We sell home appliances and need a robot vacuum with a mop tank, for flats with hard floors.
It will be sold with our existing charging dock, mains adapter and infrared remote.

1. Volume: 60,000 a year.
2. Work under furniture with 90 mm of clear height. Length at most 380 mm with the tank fitted, width at most 360 mm, over everything that sticks out.
3. Turn round on the spot between walls 390 mm apart; soft parts may bend.
4. Dry mass at most 2.2 kg.
5. Pick up dust, crumbs and hair, with 4,000 Pa of suction when the inlet is shut. Sweep dirt from corners 30 mm beyond the body.
6. Hold at least 500 ml of dust. The owner empties it without tools.
7. Carry 0.2 kg of water and keep a cloth damp, without leaving a pool when parked overnight. The cloth comes off for washing.
8. The tank goes in with at most 12 N and comes out with at most 25 N.
9. Clean for 2 hours on one charge, at 7.4 V and an average of 15 W.
10. Travel at 0.25 m/s or more and cross door sills 13 mm high.
11. Sense a touch on the nose or front flanks at no more than 6 N. Stop at stairs, and stop the wheels when lifted.
12. Fit the existing dock: two contact points 80 mm apart, 122 mm ahead of the body's centre, meeting the robot 11 to 12 mm above the floor. Fit the adapter's 5.5 x 2.1 mm plug, 12 V and 1 A. Receive the dock's and remote's 38 kHz infrared signals.

**Design reasoning**

**Turning between walls 390 mm apart**

The gap sets the outline. With a square front 320 mm wide, the corner would lie 175 mm ahead of the axle and 160 mm aside. It would sweep a radius of 237 mm and need 474 mm. A round body of 159.5 mm radius has no such corner. The axle sits 12 mm behind the body's centre, because the tank bulges at the rear. The bumper then sweeps 175 mm and the tank's filler lobe 176.5 mm, so the robot turns within 353 mm.

**A mouth without a roller**

A main roller combs carpet well, but it costs height where the bin belongs. A 35 mm roller needs a housing about 45 mm long, up to z = 45. That takes some 180 ml and leaves about 450 ml of dust room, below the brief. On hard floors, two side brushes can sweep dirt to a plain 17 x 70 mm mouth instead. Carpets will be cleaned less well.

The bin sits over the mouth, under a hinged lid. Its inside is 110 x 142 x 47 mm. Less 0.1 l for the filters and 0.04 l for the inlet, that gives 0.59 l. The inlet rises to z = 44 and ends in a silicone flap, so dust does not fall back.

**Air from mouth to grille**

Air passes a mesh, a foam pad and a HEPA element, then a duct to a blower lying flat behind the bin. The blower is bought. Its 58 mm wheel at 25,000 rpm has a tip speed of 76 m/s, and 1.2 x 76² is 6,900 Pa. The 4,000 Pa rating needs 0.58 of that, which backward-leaning blades can give. Closed-cell foam seals the joints from bin to blower. Two bars leave gaps of 8.4 mm at the inlet, to keep fingers from the wheel.

**Water that follows the cloth**

A tank under the bin would need 13 mm for the water and about 4 mm for its walls. The robot would then be 95 mm high. A crescent round the rear rim leaves the height at 78 mm.

The filler neck traps air above z = 29. With its outer wall centred on the body, the crescent would therefore take only about 170 ml filled level. That wall is set 5 mm farther back. Over some 320 mm of width and 24.5 mm of depth this adds 39 ml, which makes about 0.21 l.

A pump would need wires and a wet connector. Four felt wicks need neither, provided that the tank holds its water. Air enters only through a 1.2 mm hole at the foot of a dip tube. Surface tension resists there with 4 x 0.072 / 0.0012 = 240 Pa, against 54 Pa from the 5.5 mm of water below it. The cloth draws what it loses.

The tank slides on rails with vertical play, so its own weight presses the cloth. A sprung acetal latch holds it.

**Wheels that drop**

The floor lies at z = 12, so a 13 mm sill could leave fixed wheels hanging. Each 65 mm wheel therefore sits on a 52.2 mm arm that swings 28 degrees and drops 24.5 mm. A lobe on the arm trips a switch at about 17 mm and stops the wheels.

A tyre bears about 6.6 N. At a friction of 0.8 it can use 5.3 N, or 0.17 N m. The bought 370 motor stalls at 14 mN m and 1.5 A. Three stages of 12 to 46 teeth give 56.3 to 1, and with 66 per cent efficiency 0.52 N m. Held to 1 A, which its driver can bear, it still gives 0.35 N m. The tyre slips first. The controller holds the wheels at 85 rpm, or 0.29 m/s.

The winding is chosen for a nearly empty pack. The rated 0.1 N m at a wheel asks 2.7 mN m of the motor, which takes 1,350 rpm off its speed. At 6.0 V, a winding for 6,000 rpm at 7.4 V would leave 3,500 rpm, or 0.21 m/s. One for 7,000 rpm leaves 4,330 rpm, or 0.26 m/s. The driver's 0.5 ohm loses 0.15 V at 0.29 A, which costs another 140 rpm and leaves 0.25 m/s. At the same speed and torque the faster winding takes no more power from the pack, so the running time doesn't suffer.

The spring pulls the arm down with 6.7 N x 24 mm = 160 N mm, against 345 N mm from the tyre load. The arm stays on its stop up to 5.7 N of thrust.

The gear cases are glass-filled nylon, the step gears acetal and the output gear nylon. Two sintered bushes carry the steel axle. With the wheel centred 10 mm beyond the bush, 6.6 N gives 66 N mm and about 11 MPa. About 200 N a wheel would bend it, so nobody may stand on the robot.

**Brushes and caster**

Each brush has its own motor and 31.4 to 1 of gearing. Stalled, it gives about 0.08 N m, against 0.016 N m in normal sweeping. The bristles reach 70 mm from the brush's axis, about 37 mm past the bumper.

The caster trails by 8 mm. A domed fork ramps sills down to its roller.

**Feeling walls and edges**

The bumper floats 3 mm back and 1.5 mm to either side. V-shaped pockets turn a push on the flank into backward travel, so two microswitches cover nose and flanks. Two springs of 0.18 N/mm are compressed by 7 mm at full travel and give 2.5 N together; the switches add to this.

Three downward infrared sensors watch the nose and front flanks. None looks behind, so the controller must let the robot back only over floor that it has just crossed going forward, or it could fall down stairs onto someone. The wheels' encoders count the last straight run forward. The robot backs no farther than that, and never more than 50 mm; backing counts down, and a turn or a lift sets the count to nought. Only out of the dock, which it knows by the 12 V on its contacts, may it back 0.3 m without that. The owner may have set it there by hand, so the instructions keep the dock at least 1 m away from stairs.

**Two hours from four cells**

One pair of 2,200 mAh cells gives 16 Wh, just over an hour. Four give 32.6 Wh, or 2.2 hours at 15 W. Laid flat in one row they need 65 x 74 mm, but only 59 mm lies between mouth and caster well. In two rows they need 130 mm, and the brush gearboxes stand less than 90 mm apart. So they are stacked two on two.

Leads from the rear run beside the bin well, through guides, to the main board over the battery. The wheel leads have slack at the arms. The rocker switch cuts every drive.

**Pieces for 60,000 a year**

The body pieces are injection moulded in ABS with walls of about 2 mm. Drafts are mostly 1 degree, or 0.6 on deep polished walls. Windows over the rail lips let the mould form them without slides. The bumper does need slides, for its windows.

Wheel pinions are sintered bronze, and brush pinions turned and hobbed brass. Axles are cold headed, contacts stamped, and foam and felt die cut. Motors, blower, battery pack, HEPA element, switches and speaker are bought.

**Build and service**

Wheel modules and brush gearboxes are built first. The chassis then takes contacts, caster, nozzle and sensors, followed by the modules, duct, blower and boards. The shell, with lid and front panel, closes from above on six screws driven from below. Bumper, battery, brushes and tank follow from outside.

The owner lifts out the bin, pulls out the tank and peels off the cloth by hand. Brushes and battery need a screwdriver.

**Check against the brief**

1. Volume: the processes suit it; cycle times, cavities and assembly time must be worked out before tools are ordered.
2. Size: met; 78.2 mm high over the stripe, 347 mm long, about 328 mm wide over the bristles.
3. Turning: met, 353 mm.
4. Mass: estimated at 2.0 kg; to be weighed.
5. Suction: 4,000 Pa by calculation; the blower's curve, the seals and the pick-up of crumbs and hair are to be tested. Corner reach: met, about 37 mm.
6. Dust: the room is there, 0.59 l under the rim. Only about 0.3 l lies below the inlet's top; above that, dust begins to hinder the flap, so filling to 0.5 l is to be tested; if the flap sticks, the inlet must be raised. Emptying without tools: met.
7. Water: about 0.21 l filled level, too near 0.2 l for a rounded sum; the volume must be taken from the model, and the outer wall moved back if it falls short. The rest is to be tested. Overnight holding is to be tested. Removable cloth: met.
8. Tank forces: about 7 N in and 14 to 22 N out, depending on friction; to be tested.
9. Running time: 2.2 hours if the average is 15 W. The blower takes 10 W and the wheel motors up to 2 W each, which leaves 1 W. The brushes alone ask about 0.6 W each, so the blower must run slower unless the measured average stays within 15 W; to be tested.
10. Speed: met by calculation; 0.29 m/s at 7.4 V and rated load, and only just 0.25 m/s near an empty pack, at 6.0 V, which is to be tested. Sills: the nose ramp reaches 15.1 mm, but the caster's dome is steep near 12 mm; the climb is to be tested. From rest, a tyre on a square 13 mm edge needs a friction of 26/19.5 = 1.33, against 0.8. Larger wheels can't cure this, as they would have to be about 119 mm across. Unless the test shows that tread and momentum make it up, the tyres need deeper, softer lugs that hook over the edge.
11. Touch force, stopping at stairs and stopping when lifted: to be tested. A push squarely from the side drives the bumper 3.2 mm back for 1.5 mm aside, so at full travel it takes 2.5 x 3.2 / 1.5 = 5.3 N before friction and switches. With these it will probably exceed 6 N; softer springs or wider pockets are needed.
12. Dock and adapter: met as drawn; contact faces at 11.6 mm, 80 mm apart and 122 mm ahead of the centre, and a matching jack. The height has 0.4 mm to spare, so the tolerances of caster and contacts are still to be added up. Infrared reception and range: to be tested.

The limit on reversing is still to be written into the controller's program, and the model that follows doesn't show it. It is to be tested at the top of stairs, and must work before any robot is sold.

design.py (build123d, millimetres) builds the pieces and their assembly, and ends with product, the parts list, where each made piece names the folder of its shop programs. Its other words: bodies: what moves as one, the first standing still; joins: how the copies of a body hold; joints: a tree, each at 0 in the pose drawn; stops: copies that meet at the end of a range; couples: gears, screws, belts and cables; followers: pushed along until they touch; rolls: how it runs on the floor; springs: their two ends; cables: drawn only; order: each copy with the way it comes from, and how far; show: about six seconds of the product at work; along: threaded on before the wire is fixed; limbs: a latch, tab or flap that bends as part of its piece; yearly: how many are made in a year; spec: the ratings, loads, sizes and flows of such a product; drives: what moves each axis; tools: tool points with their payload. Part 1 of 4:

FILE: design.py
"""Round robot vacuum with two side brushes, a rollerless mouth and a slide-in mop tank."""

from functools import cache
from math import acos, atan2, cos, degrees, pi, radians, sin, tan

from build123d import *

# x points forward, y to the left; the origin lies on the floor under the body's centre.

# Moulding
WALL = 2
DRAFT = 1
DEEP_DRAFT = 0.6  # polished walls deeper than 15
SMALL_PILOT, SMALL_CLEAR, SMALL_BOSS = 1.75, 2.5, 5  # for 2.2 thread-forming screws
LARGE_PILOT, LARGE_CLEAR, LARGE_BOSS = 2.4, 3.2, 6.4  # for 2.9 thread-forming screws
BOARD_T = 1.6
PIN_PRESS, PIN_SLIP = 1.98, 2.05  # holes for the 2 mm pins
SIDES = (-1, 1)  # right, left

# Body
RADIUS = 159.5
HEIGHT = 78
SKIN = 2.3
UNDER_Z, FLOOR_Z = 12, 14  # faces of the chassis floor
FOOT_Z = 18  # lower edge of the shell's wall and of the bumper
POCKET_R, DISH_R, DISH_EDGE = 156.4, RADIUS - 0.3, (6, 4.2)  # the floor's rim slopes up to the shell over this width and height
DECK_UNDER, DECK_Z = 71, 73  # deck below the lid
PLATE_R, PLATE_Z = 154, 76  # lid and front panel together form this disc
BEVEL_W, BEVEL_H = 4.5, 1
RIM_R, RIM_Z, RIM_EDGE, RIM_FACET = 154.6, 77.5, 1.8, (1.1, 4.2)  # under its chamfer the rim has a steep facet, so wide and so high
SHELL_END = 8.5
SKIRT_R, SKIRT_Z = 154.1, 68.5  # inner wall behind the bumper
SEAM_X, SEAM_GAP = 62, 0.5
STRIPE_L, STRIPE_W, STRIPE_TIP = 264, 4.2, 20
TOUCH_X, TOUCH_L, TOUCH_W = 117.5, 41, 18
TOWERS = [(x, side * y) for x, y in ((111, 59), (-6, 148), (-100, 70)) for side in SIDES]
TOWER_Z = 60

# Rear grille and switch panel
GRILLE_FOOT, GRILLE_HEAD, GRILLE_TOP = 82, 71, 63.5
SLANT_Y, SLANT_PITCH, SLANT_Z, SLANT_ANGLE = 37.5, 10.3, 55, 66
SWITCH_ANGLE, SWITCH_R, SWITCH_Z = 118, 154.2, 60  # on the left flank
SWITCH_PANEL = (46, 20.4, 1.8)
ROCKER_X, JACK_X = -7.5, 10
POWER_BOARD = (-27, 12, 9.6)  # its ends and half its height
POWER_DEPTH, POWER_SOCKET, JACK_LUG = 13, -21, 2

# Lid hinge and latch
HINGE_X, HINGE_Y, HINGE_Z, HINGE_W, HINGE_FOOT, HINGE_PIN_L = 72, 82, 71, 20, 29, 30
LID_OPEN = 105  # 18 past its balance. Its stop yields at 20 N on the lid's edge; the robot tips at 9.5 N
PANEL_SCREWS = [(x, side * y) for x, y in ((66, HINGE_Y - 14.8), (66, HINGE_Y + 14.8), (136, 42)) for side in SIDES]  # two flank each hinge's stop
PANEL_SEAT = 68
LID_RIB_X, LID_RIB_Z = 50, 74.6
LATCH_X = -146

# Bumper, about its own centre
TRAVEL, SWAY = 3, 1.5  # back, and to either side when it is right back
BUMPER_END, BUMPER_LIP_R = 11, 155.7
WINDOW_Z, WINDOW_H, WINDOW_BEVEL = 40.5, 13.5, 0.9
FLANK_ANGLE, FLANK_L = 61.5, 63
NOSE_L = 210  # window across the nose
LEDGE_R, LEDGE_Z, LEDGE_WALL = 155.5, (FOOT_Z + 0.2, FOOT_Z + 2.2), 1.6  # four ledges of the chassis run between its shelves and its strip
SHELF_Z, STRIP_SEAT = (LEDGE_Z[1] + 0.15, LEDGE_Z[1] + 4.9), FOOT_Z + 0.3
SIDE_PEG, FRONT_PEG_R, FRONT_PEG_ANGLE = (21, 147.5), 152.5, 45
PEG_D, PEG_PAD, FRONT_PAD = 7, 9.6, (4, 8.5)  # a front pad reaches so far inward and to each side
STRIP_R, STRIP_UNDER = (152.5, 158.6), FOOT_Z - WALL
NOSE_R, NOSE_RAMP = STRIP_R[0] - 0.3, (4.8, 3.1)  # under the strip the floor ends in a ramp that meets a 15 sill
BUFFER_Y, BUFFER_Z, BUFFER_X = 27.5, 23, 133.8  # return springs
BUFFER = dict(wire=0.4, outer=6, active_coils=8, free_length=20, fitted_length=16)
BUFFER_SEAT = BUFFER_X + BUFFER["fitted_length"] - TRAVEL
BUFFER_REST = (11.5, 1.6)  # length and width of the rib that holds a free spring level for the bumper's nose
BUMP_R, BUMP_ANGLE, PRESSER_W = 145, 33, 4.4  # the switches, and the ribs that press them
BUMP_PRESS = 9.5  # degrees of a lever, which trips at 7: a hit on the nose presses both so far, one on a flank the near one only
BUMP_STOP_X, BUMP_STOP_Y, BUMP_STOP_W, BUMP_STOP_T = 126, 78.7, 7.6, 1.5  # the bumper's travel ends on a wall under each switch
NOSE_GIVE = 1  # between these stops the nose may flex so much further, and then lands on the springs' channels

# Tank, as it lies when pushed home
TANK_OUT = 7
TANK_R, TANK_INNER, TANK_WALL, TANK_DRAFT = 168, 148, 1.8, 2
TANK_BACK = 5  # the outer wall's centre lies so far behind the body's: filled level, the tank then takes 0.2 l
TANK_FRONT, HORN_X, HORN_Y = -53, -38, 144
TANK_UNDER, TANK_FLOOR, TANK_SEAM, TANK_TOP, TANK_CREST = 2, 4.5, 7.5, 36, 43
CREST_R, SWEEP_R, HORN_R, TANK_EDGE = 160, 12, 10, 0.8
ARCH = ((100, 47.5), (157, 37.5))  # the shell's edge over the tank, as seen from behind
LOBE_ANGLE, LOBE_AT, LOBE_R, LOBE_BLEND = 166.5, 137, 46.5, 18
FILLER_R, FILLER_D, FILLER_SHIFT, FILLER_Z = 167, 12, 6, 33.5
RECESS_L, RECESS_W = 54, 21.2
PLUG_L, PLUG_W = 32, 19
PLUG_X = RECESS_L / 2 - PLUG_L / 2 - 1.5
TANK_SCREWS = ((159.5, 144), (162.5, 177.5), (157, 191))  # radius, angle
TANK_POST_Z = 31.5
# Constant pressure: air enters only at the foot of a dip tube, and needs 240 Pa to bubble out of its hole, against 55 Pa of water below it.
# So the plugged tank holds its water, and gives only what a drying cloth sucks from the wicks.
VENT, VENT_TUBE, VENT_BORE, VENT_HOLE = (157, 122), 6, 3.2, 1.2  # radius and angle, then diameters
WICK_R, WICK_D, WICK_L, WICK_ANGLES = 156.5, 6, 4, (130, 163, 197, 230)
MOP_X, MOP_Y, CLOTH_R, CLOTH_T = 7, 88, 162, TANK_UNDER
TIP_X, TIP_ANGLE, TIP_BEND, TIP_TOP, CLOTH_TIP = -12, 14, 16, 7.8, 18  # from the axle on, plate and cloth sweep up inside the tyres' outline, so the tyres meet a sill first
TAPE, EDGE_TAPE, TAPE_T = (25, 80), (12, 160), 1
WING_TAPE, REAR_TAPE, EDGE_TAPE_AT = (-68, 98), (132, 24), 8.3  # x and y; radius and angle; along the tip
ROOF_UNDER, ROOF_Z = 47.5, 49.5  # roof of the tank's pocket in the chassis
RAIL_Y, RAIL_Z, RAILS = 52, (8.2, 9.6), ((-116, -78), (-62, -14))
HOOK_Z, LEAD_IN = (RAIL_Z[1] + 0.4, UNDER_Z - 0.5), (15, 0.85)  # the lips thin by this over this length: they find each other from 4 aside and 1.5 low
DETENT_X, CATCH_X, CATCH_Z, CATCH_W = -100, -80, 10.5, 18

# Wheel module, about the arm's pivot: x forward, y up, z outboard
WHEEL_D, WHEEL_W, HUB_R, TREAD, BLOCKS = 65, 16, 29.5, 1.2, 20
AXLE_Z = WHEEL_D / 2
PIVOT_X, ARM_Y, WHEEL_AT = 40, 119, -10
DRIVE_GEARS = dict(module=0.6, pinion=12, wheel=46, shift=0.3)
DRIVE_STEP = DRIVE_GEARS["module"] * (DRIVE_GEARS["pinion"] + DRIVE_GEARS["wheel"]) / 2
ARM_L = 3 * DRIVE_STEP
DROP = 28
CASE_R, CASE_FLOOR, CASE_H = 16.6, 1.8, 14
STAGES = ((2.3, 4.5), (4.9, 7.5), (7.9, 13.6))  # faces of the three wheels; the last bears 34 MPa with the motor stalled
PIN_FOOT, PIN_L, BUSH_L = 0.9, 14, 4
PIN_SEATS = (3.5, 4.8)  # tops of the pins' posts; the first reaches into its gear
CASE_SCREWS = ((9.5, 0), (-2.5 * DRIVE_STEP, 15.2), (-2.5 * DRIVE_STEP, -15.2))
PEG_X, STOP_D, SLEEVE_D, TRUNNION_D, ARM_PLAY = -1.5 * DRIVE_STEP, 6, 28.6, 8, 0.3
HOOD_R, HOOD_NOSE, HOOD_FOOT, HOOD_BACK, HOOD_RIM, HOOD_CORNER = 37.3, 20.3, -18.2, -23, 18, 22
HOOD_SCREWS = ((-84.6, 32.4), (15.4, 32.4), (18, -11.8))
HOOD_LUGS, COVER_LUG, LUG_Y, LUG_T = ((-77, -28), (-28, -28)), (-61, 24.5), -10.5, 2.4
EYE_Y, ANCHOR_X, ANCHOR_D, SPRING_Z, EYE_T = 24, -80.2, 4.2, 2.2, 3
# With the 5.4 that its hooks reach round their seats and 1 N of initial tension the spring pulls 6.7 N: 160 N mm on the arm, against 345 from the tyre's 6.6 N.
# Thrust adds 32.5 N mm a newton, so the arm stays on its stop up to 5.7 N (0.18 N m), which is more than the tyre grips.
ARM_SPRING = dict(wire=0.6, outer=6, active_coils=54, free_length=46, fitted_length=78.3)
DROP_SWITCH, LEAD_NOTCH = (2.5, 24.8, 11.7), 21
CAM_R, CAM_ANGLE, CAM_D = 17.4, 64, 3  # this lobe trips the switch once the wheel hangs 17 down
AXLE_D, AXLE_ENDS, BUSH_D = 4, (-13.5, 17.5), 7
SEAT_D, SEAT_Z = 3.5, -4  # the wheel's end is stepped down, so that its knurl (3.7) passes the bush
MOTOR_D, MOTOR_SCREW = 24.4, 8.5
DRIVE_MOTOR_L, BRUSH_MOTOR_L = 30.8, 12.3
ENCODER_D, ENCODER_Z, TAB_Y = 27, -32.3, 9.5

# Side brushes; the gearbox lies about the brush's axis with its motor at -x
BRUSH_X, BRUSH_Y, BRUSH_R, BRUSH_HUB, BRUSH_BLEND = 88, 94, 70, 22, 50
BRUSH_PARK = (3, 16)
BRUSH_GEARS = dict(module=0.5, pinion=10, wheel=56, shift=0.4)
BRUSH_STEP = BRUSH_GEARS["module"] * (BRUSH_GEARS["pinion"] + BRUSH_GEARS["wheel"]) / 2
BOX_Z, BOX_R, BOX_H, BOX_WALL = 20, 16.5, 10.6, 1.6
BOX_EARS = ((-12, 19.8), (-12, -19.8), (-47, 14))
SPINDLE_D, SQUARE, SPINDLE_END, BRUSH_PIN_Z = 7, 4.5, 8.5, -1
TUFT_ROOT, TUFT_Z, TUFT_SLOPE, TUFT_BEND = 22, 6.6, 10, 2.7
HUB_UNDER, HUB_BELT = 3.9, TUFT_Z + (TUFT_ROOT - BRUSH_HUB / 2) * tan(radians(TUFT_SLOPE))

# Caster
CASTER_X, CASTER_WELL, CASTER_ROOF, SOCKET_Z = 117, 20, 31, 50
ROLLER_D, ROLLER_W, TRAIL = 22, 14, 8  # the trail gives 7.4 N mm; the stem is greased and resists with 2.5
STEM_D, FORK_Z = 4, 29.6
DOME = ((4, 4), (11.6, 7.2), (18, 12.5))  # radius and height along the fork's dome, which ramps a sill down to the roller
DOME_RIM, DOME_WALL = 24.6, 1.8
GRIP_D, GRIP_WIRE, GRIP_Z = 4.7, 0.45, SOCKET_Z + 0.1  # a pull squeezes this ring into its groove, and the caster comes out for cleaning

# Underside
PAD_X, PAD_Y, PAD_L, PAD_W, PAD_SEAT, PAD_T = 122, 40, 17, 19, 19, 0.5
PAD_SCREW = 13.5
MOUTH_X, MOUTH_Y = (19, 36), 35
NOZZLE_X, NOZZLE_Z, NOZZLE_SEAT, COLLAR_D, WING_Y = 12.5, 8, 8.5, 4.4, MOUTH_Y + 6.5
MOUTH_SEAL = 3  # its width and thickness
NOZZLE_SCREWS, WING_SCREWS = [(NOZZLE_X, y) for y in (-31, 0, 31)], [(26, side * 52) for side in SIDES]
BAY_X, BAY_Y, BAY_Z = (51.6, 89.9), 35.5, 52.5
DOOR_X, DOOR_Y = (48.7, 97), 56
DOOR_SCREWS = [(x, side * y) for x, y in ((56, 46), (92, 44)) for side in SIDES]
PACK = (37, 68, 37)
PLUG_BAY, PLUG_ROOF, BAY_SOCKET, BAY_SOCKET_SIZE = (60.5, 73.5, -50), 29, (67, -43), (5.2, 10.2)  # the pack plugs in upward, just behind the door
CLIFF_R, CLIFF_ANGLE, CLIFF_Z, CLIFF_SIZE, CLIFF_TAIL = 144.6, 59, 22.6, (20, 9), 14
CLIFF_CELL, PRISM_ANGLE, PANE_Z = 5.9, 37, (UNDER_Z + 0.5, UNDER_Z + 1.5)  # the prisms turn both beams in by 23 degrees: they cross on the floor

# Bin and air way
BIN_X, BIN_Y, BIN_R, BIN_WALL = (-70, 44), 73, 10, 1.8
BIN_UNDER, BIN_RIM, BIN_TOP, BIN_CROWN = 17.5, 66, 67.2, 73.5
GASKET_T, CLICK_Z, THUMB_TAB, CLICK_Y = 2, 56, 5.2, 33  # the gasket is squeezed most at the catches, and less where the lid bows between them
CLICKS = [(BIN_X[0], side * CLICK_Y, -1) for side in SIDES] + [(BIN_X[1], 0, 1)]  # x, y and outward sense of the lid's catches: two hold it down on the HEPA element
KEY_RIB, KEY_FOOT = (-45, BIN_Y + 4), 46  # x and y of a rib on the left only: turned round, the bin stands on the deck
MOUTH_RIM = BIN_UNDER - 0.7 * MOUTH_SEAL
CHIMNEY_Z, FLAP_PEGS = 44, [(13, side * 20) for side in SIDES]
FILTER_Y, HEPA_X, HEPA_T, FOAM_T, MESH_T = 45, -61.5, 10, 3, 0.5
FILTER_SEAL, FILTER_LAND = 5, HEPA_X - 3.5  # the seal is squeezed by 30 per cent
BAIL_X, BAIL_Z, CROWN_Y, BAIL_L, BAIL_W = -12, 71.2, 65.5, 55.5, 6.5
OUTLET_Z, OUTLET = 35, (54, 16)
DUCT_X, DUCT_L, DUCT_LUG = -72.3, 57, (36.5, -14, 8.5)
DUCT_REST = (-120, 16, 24.5)  # front end, y and top of two ribs under the duct's nose
FAN_X, FAN_Z, FAN_R, INLET_D, IMPELLER_D = -108, 50.5, 33, 28, 58
BLADE_ANGLE = 50  # the blades lean back: seen from above the wheel turns counter-clockwise, toward the scroll's outlet
GUARD_GAP, GUARD_BAR = 8.4, 1.4  # bars under the blower keep a child's finger from its blades
FAN_EAR_R, FAN_EARS, FAN_EAR_Z = 41, (78, 228, 282), 5
SPEAKER_AT, SPEAKER_D = (-77, -92), 28

# Boards
MAIN_X, MAIN_Y, MAIN_Z = (50, 116), 52, 59.5
MAIN_SCREWS = [(x, side * 29) for x in (57, 85) for side in SIDES]
SIDE_SOCKETS = dict(blower=56.8, switch=58.8, speaker=66, drop=73.2, wheel=82.8, brush=92.4, cliff=100.8)  # x, along both side edges
FRONT_SOCKETS = dict(eyes=(-43, -31.8, 0, 31.8, 43), bump=(-22.4, 22.4), cliff=-11.5, pads=11.5)  # y, along the front edge
PACK_SOCKET, TOUCH_SOCKET = (71, 24.5), (80, 0)
PACK_PEG = (PACK_SOCKET[0], PACK_SOCKET[1] - 0.35)  # locating peg of the Micro-Fit socket
EYE_R, EYE_Z, EYE_ANGLES, EYE_SIZE, EYE_HOLE = 135.5, 37, (-57, -28.5, 0, 28.5, 57), (19, 26), 4.5
TOUCH_BOARD, TOUCH_Z, TOUCH_SCREW, KEY_X = (44, 34), 71, 13.5, 11

ADD, CUT, COMMON = Mode.ADD, Mode.SUBTRACT, Mode.INTERSECT


def polar(r, angle):
    return r * cos(radians(angle)), r * sin(radians(angle))


def lean(height, draft=DEEP_DRAFT):
    return height * tan(radians(draft))


def pair(x, y):
    return [(x, side * y) for side in SIDES]


def span(x0, x1, y0, y1, r=0, mode=ADD):
    """A rectangle between these limits, in the open sketch."""
    with Locations(((x0 + x1) / 2, (y0 + y1) / 2)):
        if r:
            RectangleRounded(abs(x1 - x0), abs(y1 - y0), r, mode=mode)
        else:
            Rectangle(abs(x1 - x0), abs(y1 - y0), mode=mode)


def rise(plan, z0, z1, draft=DRAFT, mode=ADD):
    """Extrudes a plan from z0, where its sizes hold, to z1; the walls lean in by the draft."""
    way, solids = Vector(0, 0, z1 - z0), []
    for face in plan.faces():
        prism = Solid.extrude(face.moved(Location((0, 0, z0))), way)
        sides = [f for f in prism.faces() if abs(f.normal_at().Z) < 0.5]
        solids.append(prism.draft(sides, Plane((0, 0, z0), z_dir=way), draft) if draft else prism)
    add(solids, mode=mode)


def pad(x0, x1, y0, y1, z0, z1, r=0, draft=DRAFT, mode=ADD, both=False):
    """A drafted block; both: also its mirror image across the centre line."""
    with BuildSketch() as plan:
        for side in SIDES if both else (1,):
            span(x0, x1, side * y0, side * y1, r)
    rise(plan.sketch, z0, z1, draft, mode)


def post(places, d, z0, z1, draft=DRAFT, mode=ADD):
    """Drafted round posts, d across at z0."""
    height, planes = abs(z1 - z0), [Plane((x, y, z0), z_dir=(0, 0, z1 - z0)) for x, y in places]
    add([Solid.make_cone(d / 2, d / 2 - lean(height, draft), height, p) if draft else Solid.make_cylinder(d / 2, height, p) for p in planes], mode=mode)


def bore(places, d, z0, z1, draft=0, lead=0):
    """Cored holes that open at z0, with a lead-in there."""
    post(places, d, z0, z1, draft, CUT)
    if lead:
        post(places, d + 2 * lead, z0, z0 + (lead if z1 > z0 else -lead) * 1.2, 45, CUT)


def boss(places, z0, z1, depth=None, large=False):
    """Screw bosses from z0 to z1, cored from their top."""
    post(places, LARGE_BOSS if large else SMALL_BOSS, z0, z1)
    floor = z0 if depth is None else z1 + (depth if z0 > z1 else -depth)
    bore(places, LARGE_PILOT if large else SMALL_PILOT, z1, floor, DEEP_DRAFT if large else 0, 0.3)


def turned(points, mode=ADD):
    """Revolves a profile of (radius, z) about z."""
    with BuildSketch(Plane.XZ) as profile:
        Polygon(*points, align=None)
    revolve(profile.sketch, Axis.Z, mode=mode)


def across(points, mode=ADD, reach=200):
    """Extrudes a side view of (x, z) to both sides."""
    with BuildSketch(Plane.XZ) as section:
        Polygon(*points, align=None)
    extrude(section.sketch, amount=reach, both=True, mode=mode)


CENTRE = [(0, 0)]

# Frames of the sub-assemblies
MIRRORED = Location(Plane((PIVOT_X, ARM_Y, AXLE_Z), x_dir=(1, 0, 0), z_dir=(0, -1, 0)))
RIGHT = Pos(0, -2 * ARM_Y, 0) * MIRRORED
LEFT = MIRRORED * Rot(180, 0, 0)
ARMS = (RIGHT, LEFT)
BOXES = [Location((BRUSH_X, side * BRUSH_Y, BOX_Z), side * 90) for side in SIDES]
BRUSHES = [Location((BRUSH_X, side * BRUSH_Y, 0), k * 360 / BRUSH_GEARS["wheel"]) for side, k in zip(SIDES, BRUSH_PARK)]
CLIFFS = [Rot(0, 0, angle) * Location((CLIFF_R, 0, 0), -90 if angle > 0 else 90) for angle in (-CLIFF_ANGLE, 0, CLIFF_ANGLE)]
EYES = [Rot(0, 0, angle) * Pos(EYE_R, 0, EYE_Z) for angle in EYE_ANGLES]
SWITCHES = Rot(0, 0, SWITCH_ANGLE) * Location(Plane((SWITCH_R, 0, SWITCH_Z), x_dir=(0, 1, 0), z_dir=(1, 0, 0)))
DUCT = Location(Plane((DUCT_X, 0, OUTLET_Z), x_dir=(0, -1, 0), z_dir=(-1, 0, 0)))
FILTERS = Location(Plane((HEPA_X, 0, (BIN_UNDER + BIN_WALL + BIN_RIM) / 2), x_dir=(0, 1, 0), z_dir=(1, 0, 0)))
FILTER_H = BIN_RIM - BIN_UNDER - BIN_WALL - 0.2
BUMPER = Pos(TRAVEL, 0, 0)
FRONT_PEGS = [Rot(0, 0, side * FRONT_PEG_ANGLE) * Pos(FRONT_PEG_R, 0, 0) for side in SIDES]
BUMP_SWITCHES = [Rot(0, 0, side * BUMP_ANGLE) * Location(Plane((BUMP_R, 0, BUFFER_Z), x_dir=(0, -side, 0), z_dir=(0, 0, side))) for side in SIDES]
TANK = Pos(-TANK_OUT, 0, 0)
TIP = Location((TIP_X, 0, TANK_UNDER), (0, -TIP_ANGLE, 0))
TAPES = [place for side in SIDES for place in (Pos(WING_TAPE[0], side * WING_TAPE[1], TANK_UNDER), Rot(0, 0, 180 + side * REAR_TAPE[1]) * Pos(REAR_TAPE[0], 0, TANK_UNDER))]
FILLER = Rot(0, 0, LOBE_ANGLE) * Location((FILLER_R, 0, 0), 90)
FAN = Pos(FAN_X, 0, FAN_Z)


def spot(frame, x=0, y=0, z=0):
    """A point of a frame, in the robot's coordinates."""
    return [round(v, 3) for v in (frame * Pos(x, y, z)).position]


MODULE_SCREWS = [(PIVOT_X + x, side * (ARM_Y + z)) for side in SIDES for x, z in (*HOOD_LUGS, COVER_LUG)]
BOX_SCREWS = [tuple(spot(box, *ear)[:2]) for box in BOXES for ear in BOX_EARS]
PAD_SCREWS = [(PAD_X, side * PAD_Y + end * PAD_SCREW) for side in SIDES for end in SIDES]
CLIFF_SCREWS = [tuple(spot(cliff, CLIFF_TAIL)[:2]) for cliff in CLIFFS]
EYE_SCREWS, EYE_PEGS = ([tuple(spot(eye, 0, side * EYE_HOLE)[:2]) for eye in EYES] for side in SIDES)
FAN_SCREWS = [tuple(spot(FAN, *polar(FAN_EAR_R, angle))[:2]) for angle in FAN_EARS]
DUCT_SCREWS = pair(DUCT_X - DUCT_LUG[2], DUCT_LUG[0])
CATCH_SCREWS = pair(CATCH_X, 5)
TANK_POSTS = [polar(r, angle) for r, angle in TANK_SCREWS]
WICKS = [polar(WICK_R, angle) for angle in WICK_ANGLES]
MICRO_PITCH, MICRO_T, MICRO_HINGE, MICRO_LIFT, MICRO_LEVER = 6.5, 5.8, (-5.4, 5.3), 12.5, (10.8, 0.3)  # 13 x 6 microswitch
BUMP_PEGS, BUMP_SCREWS = ([tuple(spot(switch, end * MICRO_PITCH / 2)[:2]) for switch in BUMP_SWITCHES] for end in (1, -1))
BUMPER_SCREWS = pair(*SIDE_PEG) + pair(*polar(FRONT_PEG_R, FRONT_PEG_ANGLE))
GROMMET_Z = FAN_Z + FAN_EAR_Z - 1.8


# ---------------------------------------------------------------- chassis and shell

def pocket_plan(inset=0.0, reach=200):
    """The room that the tank takes in the chassis, with 1 of play."""
    with BuildSketch() as plan:
        Circle(reach)
        span(HORN_X + 1 + inset, 250, -250, 250, mode=CUT)
        span(TANK_FRONT + 1 + inset, 250, -HORN_Y + 1 + inset, HORN_Y - 1 - inset, mode=CUT)
        Circle(TANK_INNER - 1 - inset, mode=CUT)
    return plan.sketch


def door_plan(grow=0.0):
    with BuildSketch() as plan:
        span(DOOR_X[0] - grow, DOOR_X[1] + grow, -DOOR_Y - grow, DOOR_Y + grow, 4 + grow)
        with Locations((CASTER_X, 0)):
            Circle(CASTER_WELL + 2.6 - grow, mode=CUT)
    return plan.sketch


def plug_bay_plan(grow=0.0):
    """Beside the battery bay: room for the pack's plug and the bend of its lead."""
    x0, x1, y = PLUG_BAY
    with BuildSketch() as plan:
        span(x0 - grow, x1 + grow, y - grow, -BAY_Y + 4, 2 + grow)
        span(BAY_X[0] - grow, x1 - 3, -BAY_Y - 6 - grow, -BAY_Y + 4, 1.8 + grow)
    return plan.sketch


def rail_window(x0, x1):
    """The room over a rail's lip, which thins toward the rear."""
    with BuildPart() as window:
        pad(x0 - 0.3, x1 + 0.3, RAIL_Y - 0.1, RAIL_Y + 3.5, FLOOR_Z, RAIL_Z[0], both=True)
        across([(x0 - 1, 0), (x1 + 1, 0), (x1 + 1, RAIL_Z[1]), (x0 + LEAD_IN[0], RAIL_Z[1]), (x0 - 1, RAIL_Z[1] - LEAD_IN[1])], CUT)
    return window.part


def peg_room(places, r):
    """What a circle on the bumper sweeps. Its tip points forward: it centres the bumper, and turns a push from the side into travel."""
    with BuildSketch() as plan:
        with Locations(*places):
            Polygon((TRAVEL, 0), (-0.2, SWAY), (-0.2, -SWAY), align=None)
        offset(amount=r)
    return plan.sketch


def ledge_plan(grow=0.0):
    """The hollows in which the strip's four pads move, open outward."""
    x, y = SIDE_PEG
    r, (inward, half) = PEG_PAD / 2 + 0.3 + grow, FRONT_PAD
    with BuildSketch() as plan:
        for side, peg in zip(SIDES, FRONT_PEGS):
            span(x - r, x + TRAVEL + r, side * (y - SWAY - r), side * 175, 2 + grow)
            with Locations(peg):
                span(-inward - SWAY - grow, 20, side * (half + SWAY + grow), -side * (half + TRAVEL - 0.5 + grow), 1 + grow)
    return plan.sketch


def ledge_blocks():
    with BuildPart() as blocks:
        rise(ledge_plan(LEDGE_WALL), FLOOR_Z, LEDGE_Z[1])
        post(CENTRE, 2 * LEDGE_R, FLOOR_Z, LEDGE_Z[1], 0, COMMON)
    return blocks.part


def strip_way(z0, z1):
    """Under the ledges' tips the strip runs past their walls."""
    with BuildPart() as way:
        rise(ledge_plan(LEDGE_WALL), z0, z1, 0)
        bore(CENTRE, 2 * (STRIP_R[0] - SWAY - 0.3), z1, z0, DRAFT)
    return way.part


@cache
def make_chassis():
    with BuildPart() as nose:  # the floor behind the bumper, about the bumper's centre
        (width, height), top = NOSE_RAMP, STRIP_UNDER - 0.2
        turned([(0, UNDER_Z), (NOSE_R - width, UNDER_Z), (NOSE_R, UNDER_Z + height), (NOSE_R, top), (NOSE_R - 3, top), (NOSE_R - width - 0.8, FLOOR_Z), (0, FLOOR_Z)])
        split(bisect_by=Plane.YZ.offset(SHELL_END - TRAVEL))
    with BuildPart() as chassis:
        width, height = DISH_EDGE
        turned([(0, UNDER_Z), (DISH_R, UNDER_Z), (DISH_R, FOOT_Z), (DISH_R - SKIN, FOOT_Z), (DISH_R - SKIN - 0.2, FOOT_Z - 1), (DISH_R - width - 0.8, FLOOR_Z), (0, FLOOR_Z)])
        split(bisect_by=Plane.YZ.offset(SHELL_END), keep=Keep.BOTTOM)
        rise(pocket_plan(WALL, POCKET_R), FLOOR_Z, ROOF_Z, DEEP_DRAFT)
        turned([(DISH_R - 2 * width, UNDER_Z - height), (DISH_R + width, UNDER_Z - height), (DISH_R + width, UNDER_Z + 2 * height)], CUT)
        add(BUMPER * nose.part)
        rise(pocket_plan(), UNDER_Z, FLOOR_Z, 0, CUT)
        rise(pocket_plan(), FLOOR_Z, ROOF_UNDER, DEEP_DRAFT, CUT)

        with BuildSketch() as well:  # bin well, open at the rear for the duct and at the front for the bin's latch
            span(BIN_X[0] - 2.9, BIN_X[1] + 2.9, -BIN_Y - 2.9, BIN_Y + 2.9, BIN_R + 2.9)
            span(BIN_X[0] - 0.3, BIN_X[1] + 0.3, -BIN_Y - 0.3, BIN_Y + 0.3, BIN_R + 0.3, CUT)
            span(-90, -60, -42.5, 42.5, mode=CUT)
        rise(well.sketch, FLOOR_Z, 64, DEEP_DRAFT)
        pad(40, 50, -13, 13, 65, CLICK_Z - 4, mode=CUT)
        pad(KEY_RIB[0] - 2.5, KEY_RIB[0] + 2.5, BIN_Y - 2, BIN_Y + 6, 65, KEY_FOOT - 1, mode=CUT)
        pad(-62, -30, 60, 61.6, FLOOR_Z, BIN_UNDER, both=True)  # the bin stands on these
        pad(BIN_X[1] - 0.45, BIN_X[1] + 2, 44, 46.6, FLOOR_Z, 63, draft=DEEP_DRAFT, both=True)  # and these keep it pressed on the duct's seal
        rise(mouth_plan(MOUTH_SEAL), FLOOR_Z, MOUTH_RIM, 0)
        rise(mouth_plan(), UNDER_Z, MOUTH_RIM, 0, CUT)
        post(NOZZLE_SCREWS + WING_SCREWS, SMALL_BOSS, FLOOR_Z, BIN_UNDER)
        bore(NOZZLE_SCREWS + WING_SCREWS, SMALL_PILOT, UNDER_Z, BIN_UNDER, lead=0.3)
        with BuildSketch() as groove:  # round the nozzle frame's wings
            add(nozzle_plan())
            offset(amount=1.6)
            add(nozzle_plan(), mode=CUT)
            span(0, 50, -WING_Y, WING_Y, mode=CUT)
        rise(groove.sketch, UNDER_Z, UNDER_Z + 0.5, 0, CUT)

        rise(door_plan(2.2), FLOOR_Z, FLOOR_Z + WALL, 0)  # battery bay over its flush door
        pad(BAY_X[0] - 2.2, BAY_X[1] + 2.2, -BAY_Y - 2.2, BAY_Y + 2.2, FLOOR_Z, BAY_Z + WALL, 4, DEEP_DRAFT)
        rise(plug_bay_plan(2.2), FLOOR_Z, PLUG_ROOF + WALL, DEEP_DRAFT)
        post(DOOR_SCREWS, SMALL_BOSS, FLOOR_Z, 19.5)
        boss(MAIN_SCREWS, BAY_Z + WALL, MAIN_Z, 5.6)
        rise(door_plan(0.25), UNDER_Z, FLOOR_Z, 0, CUT)
        pad(*BAY_X, -BAY_Y, BAY_Y, FLOOR_Z, BAY_Z, 1.8, DEEP_DRAFT, CUT)
        bore(DOOR_SCREWS, SMALL_PILOT, FLOOR_Z, 19.5, lead=0.3)
        rise(plug_bay_plan(), FLOOR_Z, PLUG_ROOF, DEEP_DRAFT, CUT)
        with Locations(BAY_SOCKET):  # panel cut-out of a three-pole Micro-Fit housing
            x, y = (size / 2 + 0.1 for size in BAY_SOCKET_SIZE)
            pad(-x, x, -y, y, PLUG_ROOF, PLUG_ROOF + WALL, 0, 0, CUT)
        pad(PACK_SOCKET[0] - 8.5, PACK_SOCKET[0] + 8.5, 6, 32, BAY_Z, BAY_Z + WALL, 2, 0, CUT)  # clears the latch of the main board's plug

        caster = [(CASTER_X, 0)]
        post(caster, 2 * (CASTER_WELL + 2.2), FLOOR_Z, CASTER_ROOF + WALL)
        post(caster, 8.4, CASTER_ROOF + WALL, SOCKET_Z)
        bore(caster, 2 * CASTER_WELL, UNDER_Z, CASTER_ROOF, DRAFT, 1.2)
        bore(caster, STEM_D + 0.2, CASTER_ROOF, SOCKET_Z, lead=0.3)
        bore(caster, STEM_D + 0.2, SOCKET_Z, CASTER_ROOF, lead=0.3)

        brushes = pair(BRUSH_X, BRUSH_Y)
        post(brushes, 32, FLOOR_Z, 17.7, 5)  # dishes for the brush hubs, blended into the floor
        bore(brushes, 28.4, UNDER_Z, 16, 5)
        bore(brushes, BRUSH_BLEND, UNDER_Z, UNDER_Z + 0.7, 86.5)
        bore(brushes, 10.5, 17.7, 16, lead=0.4)
        boss(BOX_SCREWS, FLOOR_Z, BOX_Z + BOX_H - WALL, large=True)

        front = PIVOT_X - ARM_L * cos(radians(DROP)) + WHEEL_D / 2 + 2  # a tyre comes forward as it drops
        for x0, x1, y0, y1 in ((-48, front, 98.5, 120), (-33, 57, 118.2, 137)):  # chamfered openings for a tyre and, outboard of it, the gear arm
            pad(x0, x1, y0, y1, UNDER_Z, STRIP_UNDER, 2, 0, CUT, both=True)
            pad(x0 - 0.6, x1 + 0.6, y0 - 0.6, y1 + 0.6, UNDER_Z, UNDER_Z + 0.8, 2.6, 45, CUT, both=True)
        boss(MODULE_SCREWS, FLOOR_Z, AXLE_Z + LUG_Y, large=True)

        post(TOWERS, 11, FLOOR_Z, TOWER_Z, DEEP_DRAFT)  # the shell's screws sit deep in these
        bore(TOWERS, 7.4, UNDER_Z, TOWER_Z - WALL, DEEP_DRAFT)
        bore(TOWERS, LARGE_CLEAR, TOWER_Z - WALL, TOWER_Z)
        post(TOWERS, 10, TOWER_Z, TOWER_Z + 1.5, 0)
        bore(TOWERS, LARGE_BOSS + 0.2, TOWER_Z + 1.5, TOWER_Z, lead=0.5)

        post(FAN_SCREWS, 9.6, FLOOR_Z, GROMMET_Z, DEEP_DRAFT)
        bore(FAN_SCREWS, 6, UNDER_Z, GROMMET_Z - 3, DEEP_DRAFT)
        boss(FAN_SCREWS, GROMMET_Z, GROMMET_Z + 4.7, 6.7)
        boss(DUCT_SCREWS, FLOOR_Z, OUTLET_Z + DUCT_LUG[1])
        x, y, top = DUCT_REST  # these ribs run into the pocket's wall, and hold the duct up against the blower's seal
        pad(1 + WALL - TANK_INNER, x, y - 0.75, y + 0.75, FLOOR_Z, top, draft=DEEP_DRAFT, both=True)

        with Locations(*[Pos(x, y) for x, y in pair(PAD_X, PAD_Y)]):
            pad(-PAD_L / 2 - 0.3, PAD_L / 2 + 0.3, -PAD_W / 2 - 0.3, PAD_W / 2 + 0.3, UNDER_Z, FLOOR_Z, 0.5, 0, CUT)
            pad(-11, 11, -12.5, 12.5, UNDER_Z, UNDER_Z + 0.5, 3, 0, CUT)
        boss(PAD_SCREWS, FLOOR_Z, PAD_SEAT, 6.5 - 0.4 - 0.1)
        bore(PAD_SCREWS, SMALL_PILOT, FLOOR_Z, UNDER_Z)

        with Locations(*CLIFFS):
            pad(-CLIFF_SIZE[0] / 2 - 0.1, CLIFF_SIZE[0] / 2 + 0.1, -CLIFF_SIZE[1] / 2 - 0.1, CLIFF_SIZE[1] / 2 + 0.1, UNDER_Z, STRIP_UNDER, 2.1, 0, CUT)
            pad(-CLIFF_SIZE[0] / 2 - 3, CLIFF_SIZE[0] / 2 + 3, -CLIFF_SIZE[1] / 2 - 1.5, CLIFF_SIZE[1] / 2 + 1.5, UNDER_Z, PANE_Z[0], 3, 0, CUT)  # each window lies in a recess
        boss(CLIFF_SCREWS, FLOOR_Z, CLIFF_Z - 1.5)
        for screws, pegs, foot, depth in ((EYE_SCREWS[:2] + EYE_SCREWS[3:], EYE_PEGS[:2] + EYE_PEGS[3:], FLOOR_Z, 20), (EYE_SCREWS[2:3], EYE_PEGS[2:3], CASTER_ROOF + WALL, 5.5)):
            post(screws, 4.5 + 2 * lean(EYE_Z - foot), foot, EYE_Z, DEEP_DRAFT)
            bore(screws, SMALL_PILOT + 0.05, EYE_Z, EYE_Z - depth, DEEP_DRAFT, 0.3)
            post(pegs, 3.8, foot, EYE_Z, DEEP_DRAFT)
        post(EYE_PEGS, 2, EYE_Z, EYE_Z + 2.5, 3)

        add(ledge_blocks())
        rise(ledge_plan(), UNDER_Z, LEDGE_Z[0], DEEP_DRAFT, CUT)
        add(strip_way(UNDER_Z, LEDGE_Z[0]), mode=CUT)
        with BuildSketch() as pockets:  # the side pegs guide the bumper; the front ones stand free
            add(peg_room(BUMPER_SCREWS[:2], PEG_D / 2 + 0.02))
            for side, peg in zip(SIDES, FRONT_PEGS):
                with Locations(peg):
                    span(-PEG_D / 2 - SWAY + 0.1, 10, side * (PEG_D / 2 + SWAY), -side * (PEG_D / 2 + TRAVEL - 0.2), 1)
        rise(pockets.sketch, *LEDGE_Z, 0, CUT)
        with BuildSketch() as channels:  # seats of the bumper springs; their flared ends take a hard hit on the nose
            reach = BUFFER_SEAT - BUFFER_X - NOSE_GIVE
            half = [(-1.8, 4.8), (5, 4.8), (reach, 4.8 + SWAY), (reach, 3.1 + SWAY), (5, 3.1), (0, 3.1)]
            with Locations(*pair(BUFFER_X, BUFFER_Y)):
                Polygon(*[(x, -y) for x, y in half], *reversed(half), align=None)
        rise(channels.sketch, FLOOR_Z, BUFFER_Z + 3.5, DEEP_DRAFT)
        length, width = BUFFER_REST
        pad(BUFFER_X - 0.5, BUFFER_X + length, BUFFER_Y - width / 2, BUFFER_Y + width / 2, FLOOR_Z, BUFFER_Z - 3.1, both=True)
        seat = BUFFER_Z - MICRO_T / 2
        post(BUMP_PEGS, 3.6, FLOOR_Z, seat)
        post(BUMP_PEGS, 1.9, seat, seat + 3, 0)
        post(BUMP_SCREWS, 4.4, FLOOR_Z, seat)
        face, top = BUMP_STOP_X + lean(FOOT_Z - FLOOR_Z), seat - 0.3  # the bumper's stops, backed by the switches' posts
        y0, y1 = (BUMP_STOP_Y + end * BUMP_STOP_W / 2 for end in SIDES)
        with BuildSketch() as buttresses:
            for side, (x, y) in zip(SIDES, BUMP_SCREWS):
                span(face - BUMP_STOP_T, face, side * y0, side * y1)
                span(x, face, side * (y1 - BUMP_STOP_T), side * y1)
        rise(buttresses.sketch, FLOOR_Z, top, DEEP_DRAFT)
        bore(BUMP_SCREWS, 1.5, seat, FLOOR_Z, lead=0.2)

        for x0, x1 in RAILS:  # guides of the tank, pointed at the rear; a window over each lip lets the mould form it
            with BuildPart() as rails:
                with BuildSketch() as plan:
                    Polygon((x0 - 7, RAIL_Y - WALL), (x1, RAIL_Y - WALL), (x1, RAIL_Y + 3), (x0 + 10, RAIL_Y + 3), (x0, RAIL_Y - 0.6), (x0 - 7, RAIL_Y - 0.6), align=None)
                    mirror(about=Plane.XZ)
                rise(plan.sketch, UNDER_Z, RAIL_Z[0])
                across([(x0 - 8, RAIL_Z[0]), (x0, RAIL_Z[0]), (x0 - 8, UNDER_Z)], CUT)
            add(rails.part)
            add(rail_window(x0, x1), mode=CUT)
        pad(RAILS[1][1] + 1.5, RAILS[1][1] + 3.5, RAIL_Y - 1, RAIL_Y + 6, UNDER_Z, 9, draft=0, both=True)  # the tank's home stop
        pad(DETENT_X - 6, CATCH_X - 1.5, -CATCH_W / 2 - 2.5, CATCH_W / 2 + 2.5, FLOOR_Z, FLOOR_Z + WALL, 3, 0)  # the tank latch bends into this hollow
        post(CATCH_SCREWS, SMALL_BOSS, FLOOR_Z, 19)
        pad(DETENT_X - 4, CATCH_X - 3.5, -CATCH_W / 2 - 0.5, CATCH_W / 2 + 0.5, UNDER_Z, FLOOR_Z, 0.4, 0, CUT)
        bore(CATCH_SCREWS, SMALL_PILOT, UNDER_Z, 17.8, lead=0.3)

        post([SPEAKER_AT], SPEAKER_D + 3.4, FLOOR_Z, FLOOR_Z + 4)
        bore([SPEAKER_AT], SPEAKER_D + 0.3, FLOOR_Z + 4, FLOOR_Z + 1, lead=0.4)
        bore([SPEAKER_AT], SPEAKER_D - 4, FLOOR_Z + 1, FLOOR_Z)
        with Locations(SPEAKER_AT):
            bore(CENTRE + [polar(r, a) for r, step in ((4.8, 60), (9.5, 30)) for a in range(0, 360, step)], 3, UNDER_Z, FLOOR_Z)

        with Locations(Rot(0, 0, SWITCH_ANGLE)):  # rebated posts for the switch panel
            back = SWITCH_R - SWITCH_PANEL[2]
            with BuildSketch() as posts:
                for side in SIDES:
                    span(back - 1.8, back - 0.1, side * 19.5, side * 24.8)
                    span(back - 6.3, SWITCH_R - 0.4, side * (SWITCH_PANEL[0] / 2 + 0.1), side * 24.8)
            rise(posts.sketch, ROOF_Z, ROOF_Z + 10, DEEP_DRAFT)
            pad(SWITCH_R + 0.1, SWITCH_R + 1.3, -10, 10, ROOF_Z, ROOF_Z + 2, draft=0)
        with Locations(*[(x, side * 84) for x in (-60, -8) for side in SIDES]):  # cable guides
            pad(-3, 3, 3.2, 4.8, FLOOR_Z, 24, both=True)
    return chassis.part


def shell_plan(inset=0.0):
    with BuildSketch() as plan:
        Circle(RADIUS - inset)
        span(SHELL_END - inset, 200, -200, 200, mode=CUT)
        Circle(SKIRT_R - inset)
    return plan.sketch


def rim_edges(inner):
    """Chamfers on both edges of the top rim, and the facet that runs round under the outer one."""
    top, (width, height) = RADIUS - lean(RIM_Z - FLOOR_Z), RIM_FACET
    turned([(top - width, RIM_Z), (top + width, RIM_Z), (top + width, RIM_Z - 2 * height)], CUT)
    turned([(top - RIM_EDGE - 1, RIM_Z + 1), (top + 1, RIM_Z + 1), (top + 1, RIM_Z - RIM_EDGE - 1)], CUT)
    turned([(inner - 0.5, RIM_Z - 1.1), (inner + 1.6, RIM_Z + 1), (inner - 0.5, RIM_Z + 1)], CUT)


def grille_outline(grow=0.0):
    """The grille as seen from behind."""
    with BuildSketch(Plane.YZ.offset(-120)) as outline:
        Polygon((-GRILLE_FOOT - 5 - grow, ROOF_UNDER - 7), (GRILLE_FOOT + 5 + grow, ROOF_UNDER - 7), (GRILLE_HEAD + grow, GRILLE_TOP + grow), (-GRILLE_HEAD - grow, GRILLE_TOP + grow), align=None)
        fillet(outline.vertices().group_by(Axis.Y)[-1], 7 + grow)
    return outline.sketch


def arch_outline(drop=0.0):
    (y0, z0), (y1, z1) = ((y, z - drop) for y, z in ARCH)
    with BuildSketch(Plane.YZ) as outline:
        with BuildLine():
            Polyline((-y1, z1), (-190, z1), (-190, 0), (190, 0), (190, z1), (y1, z1))
            for side in SIDES:
                TangentArc((side * y0, z0), (side * y1, z1), tangent=(side, 0))
            Line((-y0, z0), (y0, z0))
        make_face()
    return outline.sketch


@cache
def make_upper_shell():
    with BuildPart() as arch:  # the tank slides in under this edge
        extrude(arch_outline(), amount=-170)
        pad(-180, HORN_X + 1, -180, 180, UNDER_Z, 60, mode=COMMON)
    with BuildPart() as shell:
        rise(shell_plan(), FLOOR_Z, RIM_Z, DEEP_DRAFT)
        rise(shell_plan(SKIN), FLOOR_Z, DECK_UNDER, DEEP_DRAFT, CUT)
        bore(CENTRE, 2 * RIM_R, RIM_Z, DECK_Z, DRAFT)
        rim_edges(RIM_R)
        bore(CENTRE, 2 * RADIUS + 2, UNDER_Z, FOOT_Z)
        pad(BUMPER_END + TRAVEL, 200, -200, 200, UNDER_Z, SKIRT_Z, draft=DEEP_DRAFT, mode=CUT)
        add(arch.part, mode=CUT)
        extrude(grille_outline(), amount=-50, mode=CUT)
        with Locations(Rot(0, 0, SWITCH_ANGLE)):
            pad(145, 170, -18.5, 18.5, 30, SWITCH_Z + 8, mode=CUT)

        with BuildSketch() as opening:  # for the bin, with bays for its latches and its key rib
            span(BIN_X[0] - 1, BIN_X[1] + 1, -BIN_Y - 1, BIN_Y + 1, BIN_R + 1)
            for x, y, way in CLICKS:
                span(x, x + way * (THUMB_TAB + 1.3 if way > 0 else 4), y - 12, y + 12)
            span(KEY_RIB[0] - 2.5, KEY_RIB[0] + 2.5, 0, KEY_RIB[1] + 1)
        with BuildSketch() as skirt:
            span(BIN_X[0] - 2.8, BIN_X[1] + 2.8, -BIN_Y - 2.8, BIN_Y + 2.8, BIN_R + 2.8)
        rise(skirt.sketch, DECK_UNDER, 64.3)
        rise(opening.sketch, 64, DECK_Z, DEEP_DRAFT, CUT)

        post(PANEL_SCREWS, 9.6, DECK_UNDER, PANEL_SEAT)
        cradle_y, slot_y = HINGE_PIN_L / 2 + 2, HINGE_W / 2 + 0.4
        pad(HINGE_X - 3.4, HINGE_X + 3.4, HINGE_Y - cradle_y, HINGE_Y + cradle_y, DECK_UNDER, HINGE_Z - 3.4, both=True)  # cradles of the hinge pins
        pad(53, HINGE_X + 5, HINGE_Y - slot_y, HINGE_Y + slot_y, 66, DECK_Z, draft=0, mode=CUT, both=True)
        for side in SIDES:
            with BuildSketch(Plane.XZ.offset(side * HINGE_Y)) as cradle:
                with Locations((HINGE_X, HINGE_Z + 2)):
                    SlotCenterToCenter(4, 3.2, rotation=90)
            extrude(cradle.sketch, amount=HINGE_PIN_L / 2 + 0.3, both=True, mode=CUT)

        boss(TOWERS, DECK_UNDER, TOWER_Z, large=True)
        bore(PANEL_SCREWS, SMALL_BOSS + 0.6, DECK_Z, PANEL_SEAT + WALL, DRAFT)
        bore(PANEL_SCREWS, SMALL_CLEAR, PANEL_SEAT, PANEL_SEAT + WALL)
        with Locations((TOUCH_X, 0)):
            pad(-TOUCH_BOARD[0] / 2 - 1, TOUCH_BOARD[0] / 2 + 1, -TOUCH_BOARD[1] / 2 - 1, TOUCH_BOARD[1] / 2 + 1, DECK_UNDER, DECK_Z, 3, 0, CUT)
        post([(LATCH_X, 0)], 11.5, DECK_UNDER, 66)
        bore([(LATCH_X, 0)], 8.1, DECK_Z, 66, lead=0.3)
    return shell.part


def top_disc():
    turned([(0, PLATE_Z), (PLATE_R, PLATE_Z), (PLATE_R, HEIGHT - BEVEL_H), (PLATE_R - BEVEL_W, HEIGHT), (0, HEIGHT)])


def stripe_plan(grow=0.0):
    front, tip = SEAM_X - 0.5, STRIPE_L / 2 + grow
    back = front - STRIPE_W - grow
    with BuildSketch() as plan:
        with BuildLine():
            Polyline((front - 0.9 - grow, -tip), (front + 10 * grow, -tip), (front + 10 * grow, tip), (front - 0.9 - grow, tip))
            for side in SIDES:
                TangentArc((back, side * (tip - STRIPE_TIP)), (front - 0.9 - grow, side * tip), tangent=(0, side))
            Line((back, STRIPE_TIP - tip), (back, tip - STRIPE_TIP))
        make_face()
    return plan.sketch


@cache
def make_lid():
    with BuildPart() as lid:
        top_disc()
        with BuildSketch(Plane.XZ) as edge:  # cut back so that it swings clear of the front panel
            Polygon((SEAM_X + 0.5, HEIGHT + 1), (SEAM_X - 1.5, PLATE_Z - 1), (200, PLATE_Z - 1), (200, HEIGHT + 1), align=None)
        extrude(edge.sketch, amount=200, both=True, mode=CUT)
        rise(stripe_plan(0.1), HEIGHT, HEIGHT - 0.9, 0, CUT)
        with BuildSketch() as ribs:
            Circle(138)
            Circle(136.8, mode=CUT)
            span(LID_RIB_X, 200, -200, 200, mode=CUT)
            span(LID_RIB_X - 0.6, LID_RIB_X + 0.6, -130, 130)
            span(-80.6, -79.4, -111.5, 111.5)
            for side in SIDES:
                span(-80, LID_RIB_X, side * 97.4, side * 98.6)
                with Locations((HINGE_X - HINGE_FOOT, side * HINGE_Y)):  # a fence that locates the hinge arm's foot
                    span(-1.3, 9, -HINGE_W / 2 - 1.3, HINGE_W / 2 + 1.3)
                    span(-0.1, 10, -HINGE_W / 2 - 0.1, HINGE_W / 2 + 0.1, mode=CUT)
        rise(ribs.sketch, PLATE_Z, LID_RIB_Z, 0)
        post([(LATCH_X, 0)], 10.6, PLATE_Z, PLATE_Z - 0.8, 0)  # ring for the strike disc
        bore([(LATCH_X, 0)], 8.2, PLATE_Z - 0.8, PLATE_Z)
    return lid.part


@cache
def make_stripe():
    with BuildPart() as stripe:
        rise(stripe_plan(), HEIGHT - 0.9, HEIGHT + 0.2, 0)
    return stripe.part


@cache
def make_hinge_arm():
    """A gooseneck about its pin; its spoke stops on the front panel's flange."""
    inner, outer, under = 12.8, 17, PLATE_Z - HINGE_Z
    spoke = degrees(atan2(DECK_Z - HINGE_Z, SEAM_X + SEAM_GAP - HINGE_X)) + LID_OPEN
    with BuildPart() as arm:
        with BuildSketch() as plan:
            Circle(outer)
            Circle(inner, mode=CUT)
            Polygon((0, 0), polar(40, 160), polar(40, 200), polar(40, spoke + 5), align=None, mode=COMMON)
            with Locations(Rot(0, 0, spoke)):
                span(0, outer - 0.7, 0, 4)
            Circle(3.2)
            span(-HINGE_FOOT, -12.4, DECK_Z + 0.4 - HINGE_Z, under)
            span(-40, 0, under, 20, mode=CUT)
        for end in SIDES:
            rise(plan.sketch, 0, end * HINGE_W / 2, DEEP_DRAFT)
            bore(CENTRE, 3.4, end * HINGE_W / 2, end * 3.3, DRAFT)  # the pin is gripped in the middle only
            bore(CENTRE, 2.97, end * 3.3, 0, lead=0.1)
    return arm.part


@cache
def make_front_panel():
    with BuildPart() as panel:
        top_disc()
        split(bisect_by=Plane.YZ.offset(SEAM_X + SEAM_GAP))
        with BuildSketch() as seat:
            with Locations((TOUCH_X, 0)):
                SlotOverall(TOUCH_L + 0.4, TOUCH_W + 0.4)
        rise(seat.sketch, HEIGHT, HEIGHT - 1, 0, CUT)
        with BuildSketch() as opening:
            with Locations((TOUCH_X, 0)):
                SlotOverall(TOUCH_L - 5, TOUCH_W - 5)
        rise(opening.sketch, PLATE_Z, HEIGHT, 0, CUT)
        boss(PANEL_SCREWS, PLATE_Z, PANEL_SEAT + WALL)
        boss(pair(TOUCH_X, TOUCH_SCREW), PLATE_Z, TOUCH_Z, 5.5)
        for end in SIDES:  # keepers of the hinge pins
            pad(HINGE_X - 1.3, HINGE_X + 1.3, HINGE_Y + end * (HINGE_W / 2 + 2.2), HINGE_Y + end * (HINGE_W / 2 + 3.6), PLATE_Z, HINGE_Z + 1.6, both=True)
        with BuildSketch() as rib:  # stands on the deck
            Circle(149)
            Circle(147.8, mode=CUT)
            span(-200, SEAM_X + 5, -200, 200, mode=CUT)
            span(SEAM_X + SEAM_GAP, SEAM_X + SEAM_GAP + 1.9, -HINGE_Y - 22, HINGE_Y + 22)  # the hinge arms stop on this flange
        rise(rib.sketch, PLATE_Z, DECK_Z, 0)
    return panel.part

@cache
def make_touch_window():
    with BuildPart() as window:
        with BuildSketch() as plan:
            SlotOverall(TOUCH_L, TOUCH_W)
        extrude(plan.sketch, amount=1.1)
    return window.part


def wall_band(outer, inner, z0, z1, mode=ADD):
    """A ring that follows the side wall's draft, between these distances from its outer face."""
    turned([(RADIUS + d - lean(z - FLOOR_Z), z) for d, z in ((inner, z0), (outer, z0), (outer, z1), (inner, z1))], mode)


@cache
def make_grille():
    with BuildPart() as flange:
        wall_band(-SKIN, -SKIN - 1.4, ROOF_Z + 0.3, GRILLE_TOP + 5)
        extrude(grille_outline(2.5), amount=-50, mode=COMMON)
        extrude(grille_outline(-1.5), amount=-50, mode=CUT)
    with BuildPart() as blind:
        with BuildSketch(Plane.YZ.offset(-120)) as slots:
            for side in SIDES:
                with Locations(*[(side * (SLANT_Y + k * SLANT_PITCH), SLANT_Z) for k in (2, 3)]):
                    SlotOverall(11.5, 4.6, rotation=side * SLANT_ANGLE)
        extrude(slots.sketch, amount=-50)
        wall_band(1, -0.8, ROOF_UNDER, GRILLE_TOP, COMMON)
    with BuildPart() as grille:
        wall_band(0, -SKIN, ROOF_UNDER, GRILLE_TOP + 1)
        extrude(grille_outline(-0.25), amount=-50, mode=COMMON)
        add(flange.part)
        add(blind.part, mode=CUT)
        with BuildSketch(Plane.YZ.offset(-120)) as slots:
            for side in SIDES:
                with Locations(*[(side * (SLANT_Y + k * SLANT_PITCH), SLANT_Z) for k in (0, 1)]):
                    SlotOverall(11.5, 4.6, rotation=side * SLANT_ANGLE)
                with Locations((side * 16, SLANT_Z + 1.5), (side * 16, SLANT_Z - 3.5)):
                    SlotOverall(29, 1.8)
        extrude(slots.sketch, amount=-50, mode=CUT)
    return grille.part


@cache
def make_switch_panel():
    with BuildPart() as panel:
        with BuildSketch() as plan:
            RectangleRounded(SWITCH_PANEL[0], SWITCH_PANEL[1] + 0.6, 1)
            with Locations((ROCKER_X, 0)):
                Rectangle(13.5, 8.5, mode=CUT)  # cut-out of a 15 x 10.5 rocker switch
            with Locations((JACK_X, 0)):
                Circle(4.1, mode=CUT)  # M8 panel socket for a 5.5 x 2.1 plug
        extrude(plan.sketch, amount=-SWITCH_PANEL[2])
    return panel.part


@cache
def make_battery_door():
    with BuildPart() as door:
        rise(door_plan(), UNDER_Z, FLOOR_Z, 0)
        with BuildSketch() as lip:
            for side in SIDES:
                span(PLUG_BAY[1] + 1.5, BAY_X[1] - 3, side * (BAY_Y - 1.3), side * (BAY_Y - 0.2))
        rise(lip.sketch, FLOOR_Z, FLOOR_Z + 2.5, 0)
        bore(DOOR_SCREWS, SMALL_CLEAR, UNDER_Z, FLOOR_Z)
    return door.part


# ---------------------------------------------------------------- bumper

def window_outline(length, grow=0.0, at=100.0):
    with BuildSketch(Plane.YZ.offset(at)) as outline:
        with Locations((0, WINDOW_Z)):
            SlotOverall(length + 2 * grow, WINDOW_H + 2 * grow)
    return outline.sketch


WINDOWS = ((-FLANK_ANGLE, FLANK_L), (0, NOSE_L), (FLANK_ANGLE, FLANK_L))


def window(angle, length, mode=ADD, grow=0.0):
    """A window through the wall. A flank's rear end flares toward its slide."""
    chord = ((RADIUS - SKIN - 0.4) ** 2 - (length / 2) ** 2) ** 0.5
    extrude(window_outline(length, grow, chord - 5).rotate(Axis.Z, angle), amount=100, mode=mode)
    if angle:
        extrude(window_outline(length, grow - 0.02, chord).rotate(Axis.Z, angle), amount=100, dir=(0, angle, 0), mode=mode)


@cache
def make_bumper():
    inner = RADIUS - SKIN
    with BuildPart() as fittings:
        with BuildSketch() as shelves:  # they ride on the chassis's ledges and take the strip's screws
            x, y = SIDE_PEG
            for side in SIDES:
                span(x - 4.5, x + 5.5, side * (y - 4.5), side * 160)
            with Locations(*FRONT_PEGS):
                span(-FRONT_PAD[0], 10, -FRONT_PAD[1], FRONT_PAD[1])
        rise(shelves.sketch, SHELF_Z[1], SHELF_Z[0])
        bore(BUMPER_SCREWS, SMALL_PILOT, *SHELF_Z, lead=0.3)
        with Locations(*[Location(Plane((RADIUS, y, BUFFER_Z), x_dir=(0, 1, 0), z_dir=(-1, 0, 0))) for x, y in pair(0, BUFFER_Y)]):
            pad(-7.8, 7.8, -0.8, 0.8, 0, RADIUS - BUFFER_SEAT)  # cross-shaped seats and noses of the springs; the long arms land on the channels
            pad(-0.8, 0.8, -3.4, 3.4, 0, RADIUS - BUFFER_SEAT)
            post(CENTRE, 3.6, 0, RADIUS - BUFFER_SEAT + 4, 2)
        for side, switch in zip(SIDES, BUMP_SWITCHES):  # ribs with square ends: floating inward they press a lever no further, and floating outward they let it rise
            x, y, z = spot(switch * Location((*MICRO_HINGE, 0), MICRO_LIFT - BUMP_PRESS), MICRO_LEVER[0], MICRO_LEVER[1] / 2)
            with Locations(Location(Plane((x + 10, y, z), x_dir=(0, side, 0), z_dir=(-1, 0, 0)))):
                pad(-0.3, PRESSER_W - 0.3, -0.9, 0.9, 0, 10)
        with Locations(*[Location(Plane((x + 14, y, FOOT_Z), x_dir=(0, 1, 0), z_dir=(-1, 0, 0))) for x, y in pair(BUMP_STOP_X, BUMP_STOP_Y)]):
            pad(-BUMP_STOP_W / 2 + 1, BUMP_STOP_W / 2 - 1, -1.7, 1.7, 0, 14)  # tongues that reach under the switches to the stops
        post(CENTRE, 2 * inner + 2, FOOT_Z, 30, 0, COMMON)
    with BuildPart() as bumper:
        wall_band(0, -SKIN, FOOT_Z, RIM_Z)
        turned([(BUMPER_LIP_R, RIM_Z), (BUMPER_LIP_R, RIM_Z - 1.9), (inner, RIM_Z - 2.4), (inner, RIM_Z)])
        rim_edges(BUMPER_LIP_R)
        pad(BUMPER_END, 200, -200, 200, FOOT_Z, HEIGHT, draft=DEEP_DRAFT, mode=COMMON)  # its ends have no return flange, which would trap the lifter
        for angle, length in WINDOWS:
            window(angle, length, CUT)
        outside = max((face for face in bumper.faces() if face.inner_wires()), key=lambda face: face.bounding_box().max.X)
        chamfer([edge for wire in outside.inner_wires() for edge in wire.edges()], WINDOW_BEVEL)
        add(fittings.part)
    return bumper.part


@cache
def make_lens(length):
    with BuildPart() as pane:
        wall_band(-SKIN + 0.8, -SKIN, WINDOW_Z - 10, WINDOW_Z + 10)
        extrude(window_outline(length, -0.15), amount=70, mode=COMMON)
    with BuildPart() as lens:
        wall_band(-SKIN, -SKIN - 1.4, WINDOW_Z - 12, WINDOW_Z + 12)
        extrude(window_outline(length, 2.2), amount=70, mode=COMMON)
        add(pane.part)
    return lens.part


def make_flank_lens():
    return make_lens(FLANK_L)


def make_nose_lens():
    return make_lens(NOSE_L)
